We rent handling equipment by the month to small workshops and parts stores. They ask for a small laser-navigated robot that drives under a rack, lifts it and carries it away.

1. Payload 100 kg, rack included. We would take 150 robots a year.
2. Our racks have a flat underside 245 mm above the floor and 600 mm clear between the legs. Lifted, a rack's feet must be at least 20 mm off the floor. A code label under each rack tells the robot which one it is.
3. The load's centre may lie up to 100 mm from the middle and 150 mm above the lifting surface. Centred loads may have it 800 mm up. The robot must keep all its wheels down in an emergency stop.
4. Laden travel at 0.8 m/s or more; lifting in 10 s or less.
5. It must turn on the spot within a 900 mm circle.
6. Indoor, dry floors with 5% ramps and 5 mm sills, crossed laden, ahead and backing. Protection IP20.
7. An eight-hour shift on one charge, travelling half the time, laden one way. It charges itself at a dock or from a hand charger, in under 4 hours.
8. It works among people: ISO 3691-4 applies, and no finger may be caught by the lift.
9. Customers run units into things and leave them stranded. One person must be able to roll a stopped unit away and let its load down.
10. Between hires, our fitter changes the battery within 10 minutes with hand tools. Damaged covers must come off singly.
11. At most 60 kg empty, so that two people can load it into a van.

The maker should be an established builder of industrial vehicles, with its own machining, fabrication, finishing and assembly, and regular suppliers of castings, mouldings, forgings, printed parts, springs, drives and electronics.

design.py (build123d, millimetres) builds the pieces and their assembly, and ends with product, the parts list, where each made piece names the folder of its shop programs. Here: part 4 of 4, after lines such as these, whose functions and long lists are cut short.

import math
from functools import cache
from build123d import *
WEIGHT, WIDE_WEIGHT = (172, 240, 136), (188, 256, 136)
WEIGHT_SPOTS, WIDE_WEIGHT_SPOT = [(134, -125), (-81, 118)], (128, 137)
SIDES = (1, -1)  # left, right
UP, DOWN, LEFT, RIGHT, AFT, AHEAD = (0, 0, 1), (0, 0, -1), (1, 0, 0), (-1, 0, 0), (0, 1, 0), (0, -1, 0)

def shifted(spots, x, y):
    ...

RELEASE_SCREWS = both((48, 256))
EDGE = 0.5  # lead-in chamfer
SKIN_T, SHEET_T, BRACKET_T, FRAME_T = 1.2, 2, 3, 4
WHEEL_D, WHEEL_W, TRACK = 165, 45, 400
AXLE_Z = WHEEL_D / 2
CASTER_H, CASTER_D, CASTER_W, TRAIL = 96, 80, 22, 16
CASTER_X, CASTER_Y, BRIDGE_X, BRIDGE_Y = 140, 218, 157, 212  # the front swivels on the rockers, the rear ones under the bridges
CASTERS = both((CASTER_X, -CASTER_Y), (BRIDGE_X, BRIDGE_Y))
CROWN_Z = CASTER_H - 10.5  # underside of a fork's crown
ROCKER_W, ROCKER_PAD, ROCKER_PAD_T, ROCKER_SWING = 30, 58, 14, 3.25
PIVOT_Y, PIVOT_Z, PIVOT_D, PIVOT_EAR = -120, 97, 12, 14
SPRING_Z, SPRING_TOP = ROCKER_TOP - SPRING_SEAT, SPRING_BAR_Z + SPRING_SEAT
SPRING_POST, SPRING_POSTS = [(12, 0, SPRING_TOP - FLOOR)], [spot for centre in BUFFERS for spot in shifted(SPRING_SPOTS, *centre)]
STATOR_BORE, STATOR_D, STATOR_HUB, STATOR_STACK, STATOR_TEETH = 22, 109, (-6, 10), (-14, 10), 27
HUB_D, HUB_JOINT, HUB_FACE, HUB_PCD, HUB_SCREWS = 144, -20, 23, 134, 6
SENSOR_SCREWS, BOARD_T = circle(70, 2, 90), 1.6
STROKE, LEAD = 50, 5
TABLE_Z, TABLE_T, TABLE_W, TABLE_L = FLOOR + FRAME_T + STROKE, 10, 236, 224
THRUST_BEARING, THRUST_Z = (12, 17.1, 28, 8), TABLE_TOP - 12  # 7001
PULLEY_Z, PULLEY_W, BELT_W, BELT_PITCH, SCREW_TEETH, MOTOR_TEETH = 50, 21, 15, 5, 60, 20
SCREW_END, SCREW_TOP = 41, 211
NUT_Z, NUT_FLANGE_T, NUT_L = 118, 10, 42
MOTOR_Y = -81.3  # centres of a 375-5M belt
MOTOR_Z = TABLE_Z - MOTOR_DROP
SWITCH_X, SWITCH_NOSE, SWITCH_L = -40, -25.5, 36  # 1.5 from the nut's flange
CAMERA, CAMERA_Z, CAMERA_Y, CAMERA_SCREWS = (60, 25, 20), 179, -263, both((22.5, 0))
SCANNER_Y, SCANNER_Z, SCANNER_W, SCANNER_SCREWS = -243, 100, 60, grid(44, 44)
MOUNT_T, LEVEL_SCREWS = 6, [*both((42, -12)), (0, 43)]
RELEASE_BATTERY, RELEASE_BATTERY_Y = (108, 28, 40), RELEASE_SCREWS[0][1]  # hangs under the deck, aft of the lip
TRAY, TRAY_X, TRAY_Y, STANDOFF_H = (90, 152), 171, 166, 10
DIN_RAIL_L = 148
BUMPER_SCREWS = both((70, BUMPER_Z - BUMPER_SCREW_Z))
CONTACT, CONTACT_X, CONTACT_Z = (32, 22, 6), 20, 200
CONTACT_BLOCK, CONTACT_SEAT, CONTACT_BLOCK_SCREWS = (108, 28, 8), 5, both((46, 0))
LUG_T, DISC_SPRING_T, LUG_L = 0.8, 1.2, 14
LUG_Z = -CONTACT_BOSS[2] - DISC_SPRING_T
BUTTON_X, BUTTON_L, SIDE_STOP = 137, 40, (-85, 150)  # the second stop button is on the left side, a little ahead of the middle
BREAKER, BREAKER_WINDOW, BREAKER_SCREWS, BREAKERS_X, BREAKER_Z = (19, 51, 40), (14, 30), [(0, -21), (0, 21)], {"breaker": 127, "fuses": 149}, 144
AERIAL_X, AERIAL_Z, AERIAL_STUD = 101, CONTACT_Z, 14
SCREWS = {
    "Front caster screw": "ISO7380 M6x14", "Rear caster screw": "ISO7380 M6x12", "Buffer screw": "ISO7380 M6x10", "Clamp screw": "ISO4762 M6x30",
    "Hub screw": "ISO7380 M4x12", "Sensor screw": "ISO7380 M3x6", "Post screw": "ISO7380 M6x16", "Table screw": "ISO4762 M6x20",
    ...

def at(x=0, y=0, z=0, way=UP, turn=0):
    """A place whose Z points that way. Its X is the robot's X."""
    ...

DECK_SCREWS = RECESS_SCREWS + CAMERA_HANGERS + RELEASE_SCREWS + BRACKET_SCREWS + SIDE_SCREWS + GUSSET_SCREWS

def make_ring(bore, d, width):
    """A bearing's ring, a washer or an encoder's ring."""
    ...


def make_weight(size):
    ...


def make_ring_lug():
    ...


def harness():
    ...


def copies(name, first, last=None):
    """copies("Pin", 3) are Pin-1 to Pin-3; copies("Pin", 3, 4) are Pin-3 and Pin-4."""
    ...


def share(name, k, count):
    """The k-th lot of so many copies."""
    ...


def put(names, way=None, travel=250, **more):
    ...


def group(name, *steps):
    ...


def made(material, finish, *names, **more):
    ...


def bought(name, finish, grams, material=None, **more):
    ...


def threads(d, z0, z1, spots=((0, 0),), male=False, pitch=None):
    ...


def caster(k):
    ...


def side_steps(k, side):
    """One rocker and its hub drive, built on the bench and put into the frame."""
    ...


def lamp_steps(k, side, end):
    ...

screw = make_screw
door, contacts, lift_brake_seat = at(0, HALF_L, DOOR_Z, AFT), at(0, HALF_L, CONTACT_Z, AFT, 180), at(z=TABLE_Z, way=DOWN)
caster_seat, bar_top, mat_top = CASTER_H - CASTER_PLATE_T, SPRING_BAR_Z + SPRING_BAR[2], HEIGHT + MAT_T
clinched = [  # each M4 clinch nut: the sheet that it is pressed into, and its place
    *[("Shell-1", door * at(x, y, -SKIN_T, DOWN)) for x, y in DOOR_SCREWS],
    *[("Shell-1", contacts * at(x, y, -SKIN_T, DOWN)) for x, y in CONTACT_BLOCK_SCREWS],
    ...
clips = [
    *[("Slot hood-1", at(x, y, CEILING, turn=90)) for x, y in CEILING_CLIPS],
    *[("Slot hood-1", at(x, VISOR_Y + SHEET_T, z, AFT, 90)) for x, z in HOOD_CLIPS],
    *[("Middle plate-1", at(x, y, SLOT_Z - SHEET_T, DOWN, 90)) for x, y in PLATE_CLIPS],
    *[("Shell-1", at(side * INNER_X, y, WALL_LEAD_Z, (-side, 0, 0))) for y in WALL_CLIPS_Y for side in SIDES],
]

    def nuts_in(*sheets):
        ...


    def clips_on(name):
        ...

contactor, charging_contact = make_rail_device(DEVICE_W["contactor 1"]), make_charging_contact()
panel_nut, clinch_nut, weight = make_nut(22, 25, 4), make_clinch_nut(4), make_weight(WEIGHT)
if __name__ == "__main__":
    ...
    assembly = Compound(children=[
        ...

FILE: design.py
        *[contacts * at(x, y, CONTACT_BLOCK[2]) * screw("Contact block screw") for x, y in CONTACT_BLOCK_SCREWS],  # Contact block screw
        *[contacts * at(side * CONTACT_X, 0, CONTACT_SEAT) * charging_contact for side in SIDES],  # Charging contact
        *[contacts * at(side * CONTACT_X, 0, LUG_Z) * make_ring(5.3, 11, DISC_SPRING_T) for side in SIDES],  # Contact washer
        *[contacts * at(side * CONTACT_X, 0, LUG_Z, DOWN) * make_ring_lug() for side in SIDES],  # Ring lug
        *[contacts * at(side * CONTACT_X, 0, LUG_Z - LUG_T, DOWN) * screw("Contact screw") for side in SIDES],  # Contact screw

        *[at(x, y, mat_top) * weight for x, y in WEIGHT_SPOTS],  # Test weight
        at(*WIDE_WEIGHT_SPOT, mat_top) * make_weight(WIDE_WEIGHT),  # Wide test weight-1
    ])

    hands = ((1, 1, "left"), (2, -1, "right"))
    corners = ("front left", "front right", "rear left", "rear right")
    weights = [*copies("Test weight", 2), "Wide test weight-1"]
    lips = copies("Plate lip", 2)
    rail_devices = ["End clamp-2", "Charge relay-1", "Contactor-1", "Precharge relay-1", "Contactor-2", "Precharge resistor-1", "Terminal block-1", "End clamp-1"]
    panel_units = ["Reset button-1", "Power button-1", "Release switch-1", "Charging socket-1"]
    hub_motor = "frameless outer-rotor servo motor 124 x 26, 24 V 200 W, 5 N m rated, 12 N m peak"
    hub_brake = "spring-applied brake 90 x 20, 24 V 12 W, 8 N m"
    lift_brake = "spring-applied brake 84 x 16 with a keyed hub, 24 V 7 W, 2 N m"
    lift_motor = "servo motor, 60 mm flange, 24 V 200 W, 0.64 N m, with encoder"
    ball_screw = "ball screw SFU1605 x 170 with wipers, end machined"
    swivel_caster = "swivel castor 80 x 22, polyurethane, 96 high, 100 kg"
    thrust_bearing = "angular contact ball bearing 7001 2RS, 12 x 28 x 8"
    black, white = "black paint", "white paint"

    product = {
        "name": "Laser-navigated under-ride lifting AGV, 100 kg",
        "yearly": 150,
        "pieces": {
            **made("mild steel S235", "dark grey paint", "Base plate", "Long rib", "Cross rib", "Pivot lug", "Caster bridge", "Battery tray", "Lift rail", "Lift beam", "Rod pad",
                   "Lug web", "Nose bracket", "Bumper bracket"),
            **made("mild steel S235", "zinc steel", "Stop washer", "Switch bracket", "Belt bracket", "Camera bracket"),
            **made("mild steel S235", white, "Skirt tab", "Deck tab", "Gusset"),
            **made("mild steel S235", black, "Head bracket", "Cheek"),
            **made("spring steel", "blackened steel", "Wheel spring"),
            **made("steel DC01", white, "Shell", "Apron"),
            **made("steel DC01", black, "Shoulder", "Middle plate", "Band", "Slot hood", "Door", "Battery stop"),
            **made("steel C45", "blackened steel", "Pivot pin", "Axle", "Pulley spacer"),
            **made("hardened shaft steel", "chrome", "Guide rod"),
            **made("aluminium 6061-T6", "aluminium", "Rocker", "Axle clamp", "Hub shell", "Hub cover", "Table post", "Front post", "Head post",
                   "Lift table", "Bearing block", "Bearing cap", "Nut housing", "Guide housing", "Bush spacer", "Motor plate", "Bar post", "Top bar"),
            **made("aluminium 6061-T6", "aluminium", "Scanner mount", threads=threads(4, 0, MOUNT_T, LEVEL_SCREWS)),
            **made("aluminium 6061-T6", black, "Load plate"),
            **made("aluminium 5052-H32", black, "Deck", "Plate lip"),
            **made("aluminium 5052-H32", "aluminium", "Equipment tray", "Wheel guard", "Belt guard", "Battery strap"),
            **made("copper", "nickel", "Charging contact"),
            **made("acetal (POM)", "black plastic", "Contact block"),
            **made("PA12", "black plastic", "Lamp housing", "Recess insert"),
            **made("PA12", "yellow plastic", "Stop well"),
            **made("acrylic", "#4dff70 plastic", "Lens"),
            **made("acrylic", "black plastic", "Window"),  # passes the camera's infrared
            **made("rubber NBR", "#333436 rubber", "Mat"),
            **made("foam", "black foam", "Battery pad"),
            **made("FR4", "green plastic", "Motion board"),
            "Buffer": bought("rubber buffer 20 x 15, 70 Shore A, tapped M6", "black rubber", 10, threads=threads(6, 0, 7)),
            "Grommet": bought("split rubber grommet for a 20 mm hole and a 6 mm cable", "black rubber", 3),
            "Small grommet": bought("split rubber grommet for a 10 mm hole and a 3 mm cable", "black rubber", 0.6),
            "Lead bush": bought("rubber sealing bush for a 10 mm bore and a 6 mm cable, 10 long", "black rubber", 0.7, "rubber NBR"),
            "Lead clip": bought("self-adhesive nylon cable clip, to 5 mm", "white plastic", 0.5),
            "Hub lead clip": bought("nylon P-clip for a 6 mm cable, 10 wide, 4.5 mm hole", "black plastic", 0.7, "PA6"),
            "Lead duct": bought("self-adhesive cable trunking 10 x 10 with lid, 64 long", "black plastic", 3, "PVC"),
            "Post washer": bought("hardened washer DIN 6340 6.4 x 17 x 3", "blackened steel", 4.6, "steel C45"),
            "Level sleeve": bought("silicone rubber sleeve 10 x 4.5 x 23, 60 Shore A", "red rubber", 2),
            "Ring lug": bought("crimp ring terminal M5, 2.5 mm2", "nickel", 2, "copper"),
            "Contact washer": bought("conical washer DIN 6796 5.3 x 11 x 1.2", "zinc steel", 0.7),
            "Pivot bush": bought("flanged plain bush 12 x 14 x 12, PTFE-lined bronze", "bronze", 5, "phosphor bronze"),
            "Caster plate": bought(swivel_caster, "zinc steel", 130),
            "Caster fork": bought(swivel_caster, "zinc steel", 115),
            "Caster wheel": bought(swivel_caster, "orange plastic", 150),
            "Key": bought("parallel key DIN 6885 A 4 x 4 x 12", "steel", 1.4, "steel C45"),
            "Long key": bought("parallel key DIN 6885 A 4 x 4 x 25", "steel", 3, "steel C45"),
            "Stator": bought(hub_motor, "copper", 980, threads=threads(3, STATOR_HUB[0], 0, SENSOR_SCREWS)),
            "Magnet ring": bought(hub_motor, "steel", 480),
            "Hall board": bought("board with three Hall sensors, 120 degrees, 5 V", "green plastic", 3),
            "Hub sensor": bought("encoder read head board 5 V", "green plastic", 12),
            "Encoder ring": bought("magnetic encoder ring 50 x 58 x 5, 4096 counts", "dark grey plastic", 16),
            "Brake": bought(hub_brake, "zinc steel", 620),
            "Brake disc": bought(hub_brake, "dark grey plastic", 50),
            "Tyre": bought("bond-on polyurethane tyre 165 x 45 x 144, 92 Shore A", "orange plastic", 270, "TPU"),
            "Inboard inner ring": {"bought": "BEARING 6004"},
            "Inboard outer ring": {"bought": "BEARING 6004"},
            "Outboard inner ring": {"bought": "BEARING 6002"},
            "Outboard outer ring": {"bought": "BEARING 6002"},
            "Thrust inner ring": bought(thrust_bearing, "steel", 7),
            "Thrust outer ring": bought(thrust_bearing, "steel", 16),
            "Ball screw": bought(ball_screw, "steel", 206, threads=threads(12, SCREW_END, PULLEY_Z + 2, male=True, pitch=1)),
            "Ball nut": bought(ball_screw, "steel", 190),
            "Screw pulley": bought("timing pulley HTD 60-5M-15, bore 12 with keyway", "aluminium", 370, "aluminium 6061-T6"),
            "Motor pulley": bought("timing pulley HTD 20-5M-15, bore 14 with keyway", "aluminium", 32, "aluminium 6061-T6"),
            "Belt": bought("timing belt HTD 375-5M-15", "black rubber", 22, "rubber CR"),
            "Lift motor": bought(lift_motor, black, 760),
            "Lift motor shaft": bought(lift_motor, "steel", 200, threads=threads(5, PULLEY_Z - MOTOR_Z + EDGE, PULLEY_Z - MOTOR_Z + 14)),
            "Lift brake": bought(lift_brake, "zinc steel", 290),
            "Lift brake disc": bought(lift_brake, "steel", 30),
            "Pulley washer": bought("washer ISO 7094 5.5 x 18 x 2", "zinc steel", 4, "mild steel S235"),
            "Ball bush": bought("linear ball bearing LM16UU, 16 x 28 x 37", "steel", 70),
            "Lock nut": bought("ball screw lock nut RN12, M12 x 1, with set screw and brass pad", "blackened steel", 14, threads=threads(12, 0, 8, pitch=1)),
            "Lift switch": bought("inductive proximity switch M8, ferrous only, 3 mm, 24 V PNP", "nickel", 15, threads=threads(8, 0, -SWITCH_L, male=True, pitch=1)),

            "Belt switch": bought("photoelectric proximity switch M8 with background suppression, 10 mm on black, 12 V NPN", "nickel", 15, threads=threads(8, 0, -SWITCH_L, male=True, pitch=1)),
            "Scanner": bought("laser scanner 270 degrees, 25 m, Ethernet, with two safety outputs and inputs that choose among eight field sets, 24 V 4 W", "black plastic", 250,
                              threads=threads(3, 0, 8, SCANNER_SCREWS)),
            "Bumper": bought("safety contact edge switch 22 x 55 on a rolled aluminium rail, travel 36, four wires, 24 V", black, 380, threads=threads(4, 0, 8, BUMPER_SCREWS)),
            "Camera": bought("code reader 60 x 25 x 20 with infrared lights, focus 20 to 100 mm, USB, 5 V 2 W", "black plastic", 45, threads=threads(3, 0, 6, CAMERA_SCREWS)),
            "Light strip": bought("green LED strip 8 x 82, self-adhesive, 12 V 1 W", "#b0ffc0 plastic", 2),
            "Battery": bought("LiFePO4 battery 25.6 V 25 Ah with 40 A fuse, BMS protection, thermistor, CAN and pull loop", "blue paint", 5500),
            "Release battery": bought("LiFePO4 battery 25.6 V 0.4 Ah with 2 A fuse, BMS protection, charging resistor and diodes", "blue plastic", 180,
                                      threads=threads(3, RELEASE_BATTERY[2], RELEASE_BATTERY[2] - 6, shifted(RELEASE_SCREWS, 0, -RELEASE_BATTERY_Y))),
            "Wheel driver": bought("dual servo driver 24 V, 2 x 15 A, 30 A peak, CAN, with logic supply, two-channel STO, two PWM brake outputs, and Hall and encoder outputs",
                                   black, 420),
            "Lift driver": bought("servo driver 24 V 12 A, 30 A peak, CAN, with logic supply, two-channel STO and dynamic brake", black, 160),
            "Converter": bought("DC-DC converter 18 to 36 V in, regulated 24 V 3 A and 12 V 4 A out, common minus", "aluminium", 215),
            "Computer": bought("fanless navigation computer 12 V 15 W, Ethernet, CAN, USB, Wi-Fi", "dark grey paint", 520),
            "Speaker": bought("speaker 48 mm, 32 ohm 3 W", "black plastic", 45),
            "Mounting rail": bought(f"DIN rail TH35 x 7.5, {DIN_RAIL_L} long", "zinc steel", 52, "galvanised steel DX51D"),
            "Breaker": bought("panel rocker circuit breaker and main switch, 25 A DC, one pole, medium delay", "black plastic", 70,
                              threads=threads(3, -SKIN_T, -SKIN_T - 6, BREAKER_SCREWS)),
            "Contactor": bought("DC contactor 63 A, two poles in series and mirror contact, economiser coil 24 V, 2 W holding, with rail clip", "light grey plastic", 240),
            "Fuse block": bought("panel holder with cap and minus bar, mini blade fuses 3 A, 7.5 A and 15 A", "black plastic", 45,
                                 threads=threads(3, -SKIN_T, -SKIN_T - 6, BREAKER_SCREWS)),
            "Terminal block": bought("two-pole distribution terminal 57 A, with rail clip", "grey plastic", 45),
            "Precharge relay": bought("force-guided relay 6 A, 1 NO and 1 NC, coil 24 V, with rail clip", "light grey plastic", 50),
            "End clamp": bought("end clamp for TH35 rail, with rail clip", "grey plastic", 5),
            "Charge relay": bought("relay 20 A, two poles, coil 12 V, with rail clip", "light grey plastic", 100),
            "Safety relay": bought("configurable safety relay 24 V, with speed monitor for two axes, safe outputs and force-guided changeover contacts",
                                   "yellow plastic", 260),
            "Precharge resistor": bought("PTC inrush resistor 22 ohm in a component terminal, with rail clip", "grey plastic", 20),
            "Stop button": bought("emergency stop switch 22 mm, latching, 2 NC", "red plastic", 50, threads=threads(22, 0, -BUTTON_L, male=True, pitch=1)),
            "Power button": bought("push button switch 22 mm, latching, 24 V", "stainless steel", 30, threads=threads(22, 0, -BUTTON_L, male=True, pitch=1)),
            "Reset button": bought("push button switch 22 mm, momentary, 24 V", "blue plastic", 30, threads=threads(22, 0, -BUTTON_L, male=True, pitch=1)),
            "Release switch": bought("selector switch 22 mm, three positions, 2 NO and 2 NC, 24 V 3 A", "black plastic", 40, threads=threads(22, 0, -BUTTON_L, male=True, pitch=1)),
            "Charging socket": bought("keyed panel socket 22 mm with cap, 2 poles 20 A", "black plastic", 30, threads=threads(22, 0, -BUTTON_L, male=True, pitch=1)),
            "Panel nut": bought("panel nut M22 x 1", "nickel", 5, threads=threads(22, 0, 4, pitch=1)),
            "Aerial": bought("Wi-Fi antenna, stud mount M8 x 1", "black plastic", 14, threads=threads(8, 0, -AERIAL_STUD, male=True, pitch=1)),
            **{name: bought(f"hexagon standoff M{d} x 10, male and female", "brass", d - 1, "brass C360",
                            threads=threads(d, 0, -6, male=True) + threads(d, STANDOFF_H, STANDOFF_H - 7))
               for name, d in (("Tray standoff", 4), ("Board standoff", 3))},
            "Pin clip": {"bought": "DIN6799 9"},
            "Level nut": {"bought": "ISO10511 M4"},
            "Lamp nut": {"bought": "ISO10511 M3"},
            "Thin nut": {"bought": "ISO4035 M8x1"},
            "Tension washer": {"bought": "ISO7089 M5"},
            "Clinch nut": {"bought": "CLINCH M4"},
            "Caster nut": {"bought": "CLINCH M6"},
            "Lamp stud": {"bought": "STUD M3x12"},
            "Shelf stud": {"bought": "STUD M3x12"},
            "Shelf nut": {"bought": "ISO10511 M3"},
            "Nose nut": {"bought": "CLINCH M6"},
            "Head stud": {"bought": "STUD M5x12"},
            "Thread insert": {"bought": "INSERT M3x5"},
            **{name: {"bought": standard, "finish": "zinc steel"} for name, standard in SCREWS.items()},
            "Test weight": bought("test weight 20 kg", black, 20000, "cast iron", prop=True),
            "Wide test weight": bought("test weight 20 kg, wide pattern", black, 20000, "cast iron", prop=True),
        },
        "bodies": {
            "frame": ["Base plate-1"],
            **{f"{hand} rocker": [
                *[f"{name}-{k}" for name in ("Rocker", "Axle clamp", "Axle", "Lead bush", "Key", "Stator", "Hall board", "Hub sensor", "Inboard inner ring", "Outboard inner ring", "Brake", "Caster plate")],
                *share("Pivot bush", k, 2), *share("Clamp screw", k, 4), *share("Sensor screw", k, 2), *share("Front caster screw", k, 4)] for k, _, hand in hands},
            **{f"{hand} wheel": [
                *[f"{name}-{k}" for name in ("Hub shell", "Hub cover", "Magnet ring", "Tyre", "Encoder ring", "Inboard outer ring", "Outboard outer ring", "Brake disc")],
                *share("Hub screw", k, HUB_SCREWS)] for k, _, hand in hands},
            **{f"{corner} fork": [f"Caster fork-{k}"] for k, corner in enumerate(corners, 1)},
            **{f"{corner} caster": [f"Caster wheel-{k}"] for k, corner in enumerate(corners, 1)},
            "platform": ["Lift beam-1", *copies("Lift rail", 2), "Nut housing-1", "Ball nut-1", "Load plate-1", "Mat-1", *copies("Nut screw", 6),
                         *copies("Stop washer", 8), *nuts_in(*copies("Lift rail", 2)),
                         *[copy for name in ("Guide rod", "Rod pad", "Stop screw", "Rod screw", "Housing screw") for copy in copies(name, 4)],
                         *copies("Plate screw", 2), *lips, *weights],
            "lift screw": ["Ball screw-1", *copies("Thrust inner ring", 2), "Pulley spacer-1", "Long key-1", "Screw pulley-1", "Lock nut-1", "Lift brake disc-1"],
            "lift rotor": ["Lift motor shaft-1", "Motor pulley-1", "Pulley washer-1", "Pulley screw-1"],
        },
        "joins": [
            # MAG fillet welds in the frames; TIG stitches inside the covers, under tabs and gussets; spot welds under battery tray and stop, hood and head brackets
            *[[f"{name}-{k}", "Base plate-1", "weld"] for name in ("Long rib", "Cross rib", "Pivot lug", "Lug web", "Caster bridge", "Nose bracket", "Bumper bracket") for k in (1, 2)],
            *[[f"Lug web-{k}", f"{name}-{k}", "weld"] for name in ("Long rib", "Pivot lug") for k in (1, 2)],
            *[[cross, long, "weld"] for cross in copies("Cross rib", 2) for long in copies("Long rib", 2)],
            *[[f"Caster bridge-{k}", f"Long rib-{k}", "weld"] for k in (1, 2)],
            ["Battery tray-1", "Base plate-1", "weld"], ["Battery stop-1", "Door-1", "weld"],
            *[[pad, f"Lift rail-{k % 2 + 1}", "weld"] for k, pad in enumerate(copies("Rod pad", 4))],
            *[[rail, "Lift beam-1", "weld"] for rail in copies("Lift rail", 2)],
            *[[lip, "Load plate-1", "weld"] for lip in lips],
            *[[tab, "Shell-1", "weld"] for tab in copies("Skirt tab", 6) + copies("Deck tab", 2) + copies("Gusset", 2)],
            *[[tab, "Apron-1", "weld"] for tab in copies("Skirt tab", 7, 10)],
            ["Shoulder-1", "Middle plate-1", "weld"],
            *[[copy, "Slot hood-1", "weld"] for copy in ("Middle plate-1", "Band-1", *copies("Head bracket", 2))],
            *[[copy, plate, "weld"] for copy in copies("Cheek", 2) for plate in ("Slot hood-1", "Middle plate-1")],
            *[[bush, f"Rocker-{k}", "press"] for k in (1, 2) for bush in share("Pivot bush", k, 2)],
            # The outer rings also get retaining compound, which holds them when the hub is hot
            *[[f"{a}-{k}", f"{b}-{k}", how] for k in (1, 2) for a, b, how in (
                ("Stator", "Axle", "press"), ("Lead bush", "Axle", "press"), ("Hall board", "Stator", "glue"),
                ("Inboard outer ring", "Hub cover", "press"), ("Outboard outer ring", "Hub shell", "press"), ("Tyre", "Hub shell", "glue"),
                ("Magnet ring", "Hub shell", "glue"), ("Encoder ring", "Hub cover", "glue"))],
            *[[ring, "Ball screw-1", "press"] for ring in copies("Thrust inner ring", 2)],
            *[[f"{name}-{k}", f"Lamp housing-{k}", "glue"] for name in ("Light strip", "Lens") for k in (1, 2, 3, 4)],
            ["Window-1", "Recess insert-1", "glue"], ["Mat-1", "Load plate-1", "glue"], ["Battery pad-1", "Battery stop-1", "glue"],
            *[[duct, "Slot hood-1", "glue"] for duct in copies("Lead duct", 2)],
            *[[copy, "Recess insert-1", "press"] for copy in copies("Thread insert", 2)],  # melted in with a hot tip
            *[[copy, f"Stop well-{k}", "press"] for k in (1, 2) for copy in share("Thread insert", k + 1, 2)],
            *[[copy, "Battery strap-1", "press"] for copy in copies("Shelf stud", 4)],
            *[[f"Nose nut-{k}", f"Nose bracket-{k}", "press"] for k in (1, 2)],
            *[[f"Clinch nut-{k}", sheet, "press"] for k, (sheet, _) in enumerate(clinched, 1)],
            *[[nut, f"Caster bridge-{k}", "press"] for k in (1, 2) for nut in share("Caster nut", k, 4)],
            *[[stud, "Slot hood-1", "press"] for stud in copies("Head stud", 2) + copies("Lamp stud", 4)],
            *[[stud, f"Gusset-{k}", "press"] for k in (1, 2) for stud in share("Lamp stud", k + 2, 2)],
            *[[f"Lead clip-{k}", sheet, "glue"] for k, (sheet, _) in enumerate(clips, 1)],
            *[[device, "Mounting rail-1", "clamp"] for device in rail_devices],
            *[[copy, "Mat-1", "rests"] for copy in weights],
        ],
        "joints": [
            # Only an uneven floor swings the rockers. Each drive wheel rises or drops 6.8, enough for a 5 mm sill or the crest of a 5% ramp.
            *[{"name": f"{hand} rocker", "type": "hinge", "on": "frame", "moves": f"{hand} rocker", "at": [side * CASTER_X, PIVOT_Y, PIVOT_Z], "axis": LEFT,
               "range": [-ROCKER_SWING, ROCKER_SWING], "holds_by": "load"} for _, side, hand in hands],
            *[{"name": f"{hand} wheel", "type": "hinge", "on": f"{hand} rocker", "moves": f"{hand} wheel", "at": [side * TRACK / 2, 0, AXLE_Z], "axis": LEFT}
              for _, side, hand in hands],
            *[{"name": f"{corner} swivel", "type": "hinge", "on": on, "moves": f"{corner} fork", "at": [x, y, CROWN_Z + 1.5], "axis": UP}
              for corner, on, (x, y) in zip(corners, ("left rocker", "right rocker", "frame", "frame"), CASTERS)],
            *[{"name": f"{corner} caster", "type": "hinge", "on": f"{corner} fork", "moves": f"{corner} caster", "at": [x, y + TRAIL, CASTER_D / 2], "axis": LEFT}
              for corner, (x, y) in zip(corners, CASTERS)],
            {"name": "lift", "type": "slide", "on": "frame", "moves": "platform", "at": [0, 0, NUT_Z], "axis": UP, "range": [0, STROKE]},
            {"name": "lift screw", "type": "hinge", "on": "frame", "moves": "lift screw", "at": [0, 0, THRUST_Z + THRUST_BEARING[3]], "axis": UP},
            {"name": "lift rotor", "type": "hinge", "on": "frame", "moves": "lift rotor", "at": [0, MOTOR_Y, TABLE_Z], "axis": UP},
        ],
        "stops": [
            {"joint": "lift", "at": 0, "between": ["Stop washer-1", "Base plate-1"]},
            {"joint": "lift", "at": STROKE, "between": ["Stop washer-1", "Lift table-1"]},
            *[{"joint": f"{hand} rocker", "at": -ROCKER_SWING, "between": [f"Rocker-{k}", f"Buffer-{k}"]} for k, _, hand in hands],
            *[{"joint": f"{hand} rocker", "at": ROCKER_SWING, "between": [f"Axle clamp-{k}", f"Buffer-{k + 2}"]} for k, _, hand in hands],
        ],
        "springs": [
            {"copy": f"Wheel spring-{k}", "from": ["frame", [x, y, SPRING_TOP]], "to": ["left rocker" if x > 0 else "right rocker", [x, y, SPRING_Z]]}
            for k, (x, y) in enumerate(SPRING_POSTS, 1)
        ],
        "couples": [
            {"follows": "lift screw", "drive": "lift", "ratio": -360 / LEAD, "between": ["Ball screw-1", "Ball nut-1"], "unit": True},
            {"follows": "lift rotor", "drive": "lift screw", "between": ["Motor pulley-1", "Screw pulley-1"], "belt": "Belt-1"},
        ],
        "drives": [
            *[{"joint": f"{hand} wheel", "by": [f"Stator-{k}", f"Magnet ring-{k}"], "rated": 5, "peak": 12, "speed": 695, "brake": True} for k, _, hand in hands],
            {"joint": "lift", "by": ["Lift motor-1", "Lift motor shaft-1"], "rated": 1500, "peak": 2100, "speed": 10, "brake": True},  # the driver limits the peak
        ],
        "tools": [{"on": "Mat-1", "at": [0, 0, mat_top], "payload_kg": 100}],
        "rolls": {"along": AHEAD, "wheels": [*[[f"{hand} wheel", f"Tyre-{k}"] for k, _, hand in hands],
                                             *[[f"{corner} caster", f"Caster wheel-{k}"] for k, corner in enumerate(corners, 1)]]},
        # Rails. The minus is common and never switched: pack > the fuse block's bar > terminal block.
        #   Battery, 25.6 V 25 A (4 mm2): pack with 40 A fuse, switched by the power button through its BMS > breaker > contactor 1 and the 7.5 A fuse.
        #   Drives, 25.6 V 25 A, 40 A for seconds (4 mm2): contactor 1 > contactor 2 (63 A each, in the plus) > terminal block > both drivers (2 x 2.5 mm2).
        #   Precharge, 1.3 A at most: contactor 1 > precharge relay > resistor > drivers (3 mF, 66 ms). Contactor 2 closes half a second later, on less
        #   than 0.1 V, and the relay opens again, so nothing bridges the second channel.
        #   Auxiliary, 20 to 29.2 V: 7.5 A fuse > converter (2 x 1 mm2). Both its outputs stay on in a stop.
        #   Safety, regulated 24 V 3 A: converter > safety relay (0.2 A) > lift brake (0.3 A), coils (0.6 A as they close in turn, then 0.17 A),
        #   both drivers' logic (0.35 A), scanner (0.2 A), switches.
        #   Release, 25.6 V 1 A: pack, ahead of the breaker > 3 A fuse > release battery and its diodes > release switch > the rest side of the safety relay's brake contacts.
        #   Control, 12 V 4 A: converter > motion board (fuse 3 A) > computer (1.3 A) > camera (USB, 5 V).
        #   Logic, 5 V and 3.3 V 0.1 A: regulators on the motion board. Hall sensors and encoders take 5 V from their driver's logic, and count on in a stop.
        #   Charge, 29.2 V 10 A: the dock's sprung tongue > contacts > charge relay > 15 A fuse > pack, ahead of the breaker. The motion board closes the relay
        #   when it senses the dock's voltage, and opens it when the BMS reports no current. The socket joins at that fuse, and also feeds a robot with a dead pack.
        #   The relay's second pole and the socket each return to the fuse block's bar by a lead of their own. All charging leads are single cores of 2.5 mm2.
        # Loads and inputs
        #   Hub motors (8 A, 20 A peak), Hall boards and encoder boards: wheel driver, a 6 mm lead through each axle to the stator's splice block.
        #   The driver ramps the speed at 0.5 m/s2; only a sill draws the peak. Lift motor: lift driver, orange lead; its encoder, 4 mm lead.
        #   Hub brakes (0.5 A) and lift brake (0.3 A): 3 mm pairs to the safety relay, which breaks each coil with two contacts and a varistor.
        #   The wheel driver's two brake outputs feed the hub brakes from the drives' rail through these contacts: 24 V for half a second to free them,
        #   then 12 V (3 W each) to hold. The relay frees the lift brake only while the lift driver asks for it.
        #   Outputs and request run in the yellow leads that also carry each driver's logic supply and both STO channels.
        #   Stop buttons, reset, scanner, bumper, lift switches and wheel speeds (Hall and encoder signals of each hub): safety relay, yellow leads.
        #   Any trip takes the torque off and closes the brakes within 0.1 s, whatever the computer does. A stop button or overspeed (1.05 m/s ahead,
        #   0.16 m/s back) also drops both contactors until the reset, which needs their mirror contacts and the precharge relay's closed.
        #   Field sets, chosen by the safety relay from the speeds and the lift switches, over the scanner's 3 mm lead:
        #     to 1 m/s, 800 ahead and 150 to each side; to 0.5 m/s, 350 ahead; turning, 150 all along the slot;
        #     creeping at 0.15 m/s with the lift down, 150 ahead and 540 wide, which passes between a rack's legs;
        #     lift up, the first three widened to the rack, less its legs; standing, lifting or backing, none, so that it can always back out.
        #   A pressed bumper bars only backing and turning, so the robot can creep off it.
        #   Release switch: either way it opens the stop circuit. To the left it frees the wheels; held to the right it frees the lift, which sinks against
        #   the motor that its driver shorts. It needs neither breaker nor converter. The drives stop at a tenth of the charge, which is kept for this.
        #   With a flat pack, the release battery feeds the switch.
        #   Belt switch, four lights, speaker, charge relay with dock sense, and from the safety relay its state and the lift's ends: motion board, 3 mm leads.
        #   CAN: computer > motion board > lift driver > wheel driver, with a branch to the BMS (charge, current, temperature). There is no fan.
        #   On the motion board each CAN socket has a TVS array, and each pin-out a plug of its own.
        "cables": harness(),
        # Each weldment is powder-coated once its welds are done, before anything else goes on
        "order": [
            put("Base plate-1"), put(copies("Long rib", 2), UP), put(copies("Cross rib", 2), UP), put(copies("Lug web", 2), UP), put(copies("Pivot lug", 2), UP),
            *[step for k in (1, 2) for step in (group(f"nose {k}", put(f"Nose bracket-{k}"), put(f"Nose nut-{k}", DOWN, 20)), put(f"@nose {k}", UP))],
            put(copies("Bumper bracket", 2), DOWN, 60),
            *[step for k in (1, 2) for step in (group(f"bridge {k}", put(f"Caster bridge-{k}"), put(share("Caster nut", k, 4), UP, 20)), put(f"@bridge {k}", UP))],
            group("battery tray", put("Battery tray-1"), put(nuts_in("Battery tray-1"), DOWN, 20)), put("@battery tray", UP),
            put(copies("Grommet", 2), AFT, 20), put("Small grommet-1", DOWN, 20), put(copies("Buffer", 2), UP), put(copies("Buffer screw", 2), DOWN, 60),
            put(caster(3), DOWN, 80), put(caster(4), DOWN, 80), put(copies("Rear caster screw", 8), DOWN, 80),
            *side_steps(1, 1), *side_steps(2, -1),
            group("belt switch", put("Belt bracket-1"), put("Belt switch-1", RIGHT, 50), put("Thin nut-5", LEFT, 40), put("Thin nut-6", RIGHT, 40)),
            put("@belt switch", UP), put(copies("Guard screw", 5, 10), UP),
            put(copies("Hub lead clip", 2), UP), put(copies("Clip screw", 2), UP),
            put(copies("Table post", 4) + copies("Front post", 2), UP), put(copies("Post washer", 4), DOWN, 60), put(copies("Post screw", 6), DOWN, 60),
            group("spindle", put(["Ball screw-1", "Ball nut-1"]), put("Nut housing-1", UP, 100), put(copies("Nut screw", 6), DOWN, 100)),
            group("lift motor", put("Motor plate-1"), put(["Lift motor-1", "Lift motor shaft-1"], UP, 50), put(copies("Motor screw", 4), UP),
                  put("Motor pulley-1", DOWN, 40), put("Pulley washer-1", DOWN, 20), put("Pulley screw-1", DOWN, 30)),
            group("switches", put("Switch bracket-1"), put(copies("Lift switch", 2), RIGHT, 50), put(copies("Thin nut", 2), LEFT, 30), put(copies("Thin nut", 3, 4), RIGHT, 40)),
            *[group(f"guide {k}", put(f"Guide housing-{k}"), *[put(copy, DOWN, 100) for copy in (f"Ball bush-{2 * k - 1}", f"Bush spacer-{k}", f"Ball bush-{2 * k}")])
              for k in (1, 2, 3, 4)],
            group("lift", put("Lift table-1"), put("Bearing block-1", UP, 40),
                  *[put([f"Thrust inner ring-{k}", f"Thrust outer ring-{k}"], UP, 40) for k in (1, 2)],
                  put("Bearing cap-1", UP, 20), put(copies("Block screw", 4), UP, 40), put("@spindle", UP, 80),
                  put("Pulley spacer-1", DOWN, 50), put("Long key-1", RIGHT, 140), put(["Lift brake-1", "Lift brake disc-1"], DOWN, 60),
                  put(copies("Brake screw", 3), DOWN, 60), put("Screw pulley-1", DOWN, 50), put("Lock nut-1", DOWN, 30),
                  put("@lift motor", AHEAD, 100),
                  put("Belt-1", in_place="wound"),  # it is endless, and slips over the flanges while the motor is slid in
                  put(copies("Tension washer", 4), UP), put(copies("Tension screw", 4), UP),
                  *[put(f"@guide {k}", UP) for k in (1, 2, 3, 4)], put(copies("Guide screw", 16), UP), put(copies("Guide rod", 4), UP),
                  put(copies("Stop washer", 4), DOWN, 20), put(copies("Stop screw", 4), DOWN, 30),
                  put("@switches", UP), put("Lift driver-1", UP), put(copies("Foot screw", 9, 12), UP),
                  put(copies("Board standoff", 4), UP), put("Motion board-1", UP), put(copies("Board screw", 4), UP)),
            put("@lift", UP), put(copies("Post washer", 5, 8), UP), put(copies("Table screw", 4), UP),
            put("Belt guard-1", DOWN, 60), put(copies("Guard screw", 4), DOWN, 60),
            put(["Wheel driver-1", "Converter-1", "Speaker-1"], UP), put(copies("Foot screw", 8), UP), put(copies("Tray standoff", 8), UP),
            *[group(f"tray {k}", put(f"Equipment tray-{k}"), put(nuts_in(f"Equipment tray-{k}"), DOWN, 20)) for k in (1, 2)],
            put("@tray 1", UP), put("@tray 2", UP), put(copies("Tray screw", 8), UP), put("Computer-1", UP), put(copies("Tray screw", 9, 10), UP),
            put("Mounting rail-1", UP), put(copies("Rail screw", 2), UP), *[put(device, AFT) for device in reversed(rail_devices)],
            group("shelf", put("Battery strap-1"), put(copies("Shelf stud", 4), DOWN, 20), put("Safety relay-1", UP, 20), put(copies("Shelf nut", 4), UP, 40)),
            put("@shelf", UP), put(copies("Strap screw", 2), UP),
            *[group(f"stop {k}", put(f"Stop well-{k}"), put(share("Thread insert", k + 1, 2), out, 20), put(f"Stop button-{k}", out, 60), put(f"Panel nut-{k}", inward, 60))
              for k, out, inward in ((1, AFT, AHEAD), (2, LEFT, RIGHT))],
            *[group(f"gusset {k}", put(f"Gusset-{k}"), put(share("Lamp stud", k + 2, 2), UP, 20)) for k in (1, 2)],
            group("shell", put("Shell-1"), put(nuts_in("Shell-1"), AHEAD, 30), put(copies("Skirt tab", 6), DOWN, 30), put(nuts_in(*copies("Skirt tab", 6)), UP),
                  put(copies("Deck tab", 2), UP, 30), put("@gusset 1", UP, 30), put("@gusset 2", UP, 30),
                  put(clips_on("Shell-1"), UP), *lamp_steps(3, 1, 1), *lamp_steps(4, -1, 1),
                  put(panel_units + copies("Aerial", 2), AFT, 60), put(copies("Panel nut", 3, 6) + copies("Thin nut", 7, 8), AHEAD, 60),
                  put("@stop 1", AHEAD, 60), put(["Breaker-1", "Fuse block-1"], AHEAD, 60), put(copies("Panel screw", 2) + copies("Panel screw", 5, 8), AFT, 30),
                  put("@stop 2", RIGHT, 60), put(copies("Panel screw", 3, 4), LEFT, 30),
                  put("Contact block-1", AFT, 40), put(copies("Contact block screw", 2), AFT, 50), put(copies("Charging contact", 2), AFT, 20),
                  *[put(copies(name, 2), AHEAD, 30) for name in ("Contact washer", "Ring lug", "Contact screw")]),
            put("@shell", UP), put(copies("Skirt screw", 6), DOWN, 60), put("Bumper-1", AFT, 60), put(copies("Bumper screw", 2), AHEAD, 40),
            group("scanner", put("Scanner mount-1"), put("Scanner-1", UP, 20), put(copies("Scanner screw", 4), DOWN, 30)),
            group("shoulder", put("Middle plate-1"), put("Shoulder-1", AHEAD)),
            group("visor", put("Slot hood-1"), put(copies("Head stud", 2) + copies("Lamp stud", 4), DOWN, 70), put(copies("Head bracket", 2), UP, 30),
                  put("Band-1", AHEAD), put("@shoulder", DOWN, 60), put(copies("Cheek", 2), AFT, 120),
                  put(copies("Head post", 2), UP, 60), *lamp_steps(1, 1, -1), *lamp_steps(2, -1, -1),
                  put(clips_on("Slot hood-1")[:2] + copies("Lead duct", 2), UP), put(clips_on("Slot hood-1")[2:], AFT), put(clips_on("Middle plate-1"), DOWN),
                  put(copies("Level screw", 3), UP), put(copies("Level nut", 3), DOWN, 60), put(copies("Level sleeve", 3), DOWN, 60), put("@scanner", DOWN, 100)),
            put("@visor", UP), put(copies("Slot screw", 4), UP),
            group("apron", put("Apron-1"), put(copies("Skirt tab", 7, 10), DOWN, 30), put(nuts_in(*copies("Skirt tab", 7, 10)), UP)),
            put("@apron", AHEAD), put(copies("Skirt screw", 7, 10), DOWN, 60),
            group("lift frame", put("Lift beam-1"), put(copies("Lift rail", 2), UP, 30), put(copies("Rod pad", 4), DOWN, 60), put(nuts_in(*copies("Lift rail", 2)), DOWN, 60)),
            put("@lift frame", UP), put(copies("Stop washer", 5, 8), UP), put(copies("Rod screw", 4) + copies("Housing screw", 4), UP),
            group("recess", put("Recess insert-1"), put(copies("Thread insert", 2), UP, 20), put("Window-1", UP, 20)),
            group("camera", put("Camera bracket-1"), put("Camera-1", UP, 60), put(copies("Camera screw", 2), DOWN, 20)),
            group("deck", put("Deck-1"), put("@recess", DOWN, 20), put("@camera", DOWN, 60), put("Release battery-1", DOWN, 60), put(copies("Deck screw", 8), UP, 20)),
            put("@deck", UP), put(copies("Deck screw", 9, len(DECK_SCREWS)) + copies("Head screw", 2), UP, 30),
            group("plate", put("Load plate-1"), *[put(lip, DOWN, 30) for lip in lips], put("Mat-1", UP, 20)),
            put("@plate", UP, 60), put(copies("Plate screw", 2), UP, 30),  # these two screws open the robot for service
            put("Battery-1", AFT),  # through the doorway: the door's four screws and two plugs free it
            group("door", put("Door-1"), put("Battery stop-1", AHEAD, 20), put("Battery pad-1", AHEAD, 20)),
            put("@door", AFT, 60), put(copies("Door screw", 4), AFT, 50),
            put(weights, UP),
        ],
        "show": [
            {"light": True, "seconds": 0.5},
            {"move": {"roll": 250}, "seconds": 1},
            {"move": {"lift": STROKE}, "seconds": 2},
            {"move": {"roll": 700}, "seconds": 1.5},
            {"move": {"lift": 0}, "seconds": 2},
            {"move": {"roll": 610, **{f"{corner} swivel": 180 for corner in corners}}, "seconds": 0.6},
            {"move": {"roll": 460}, "seconds": 1},
        ],
        "carries": [{"on": ["Mat-1"], "newtons": 981}],
        "spec": {"grams": 45000, "volts": 25.6, "watts": 71, "run_hours": 8, "ip": 20},
    }
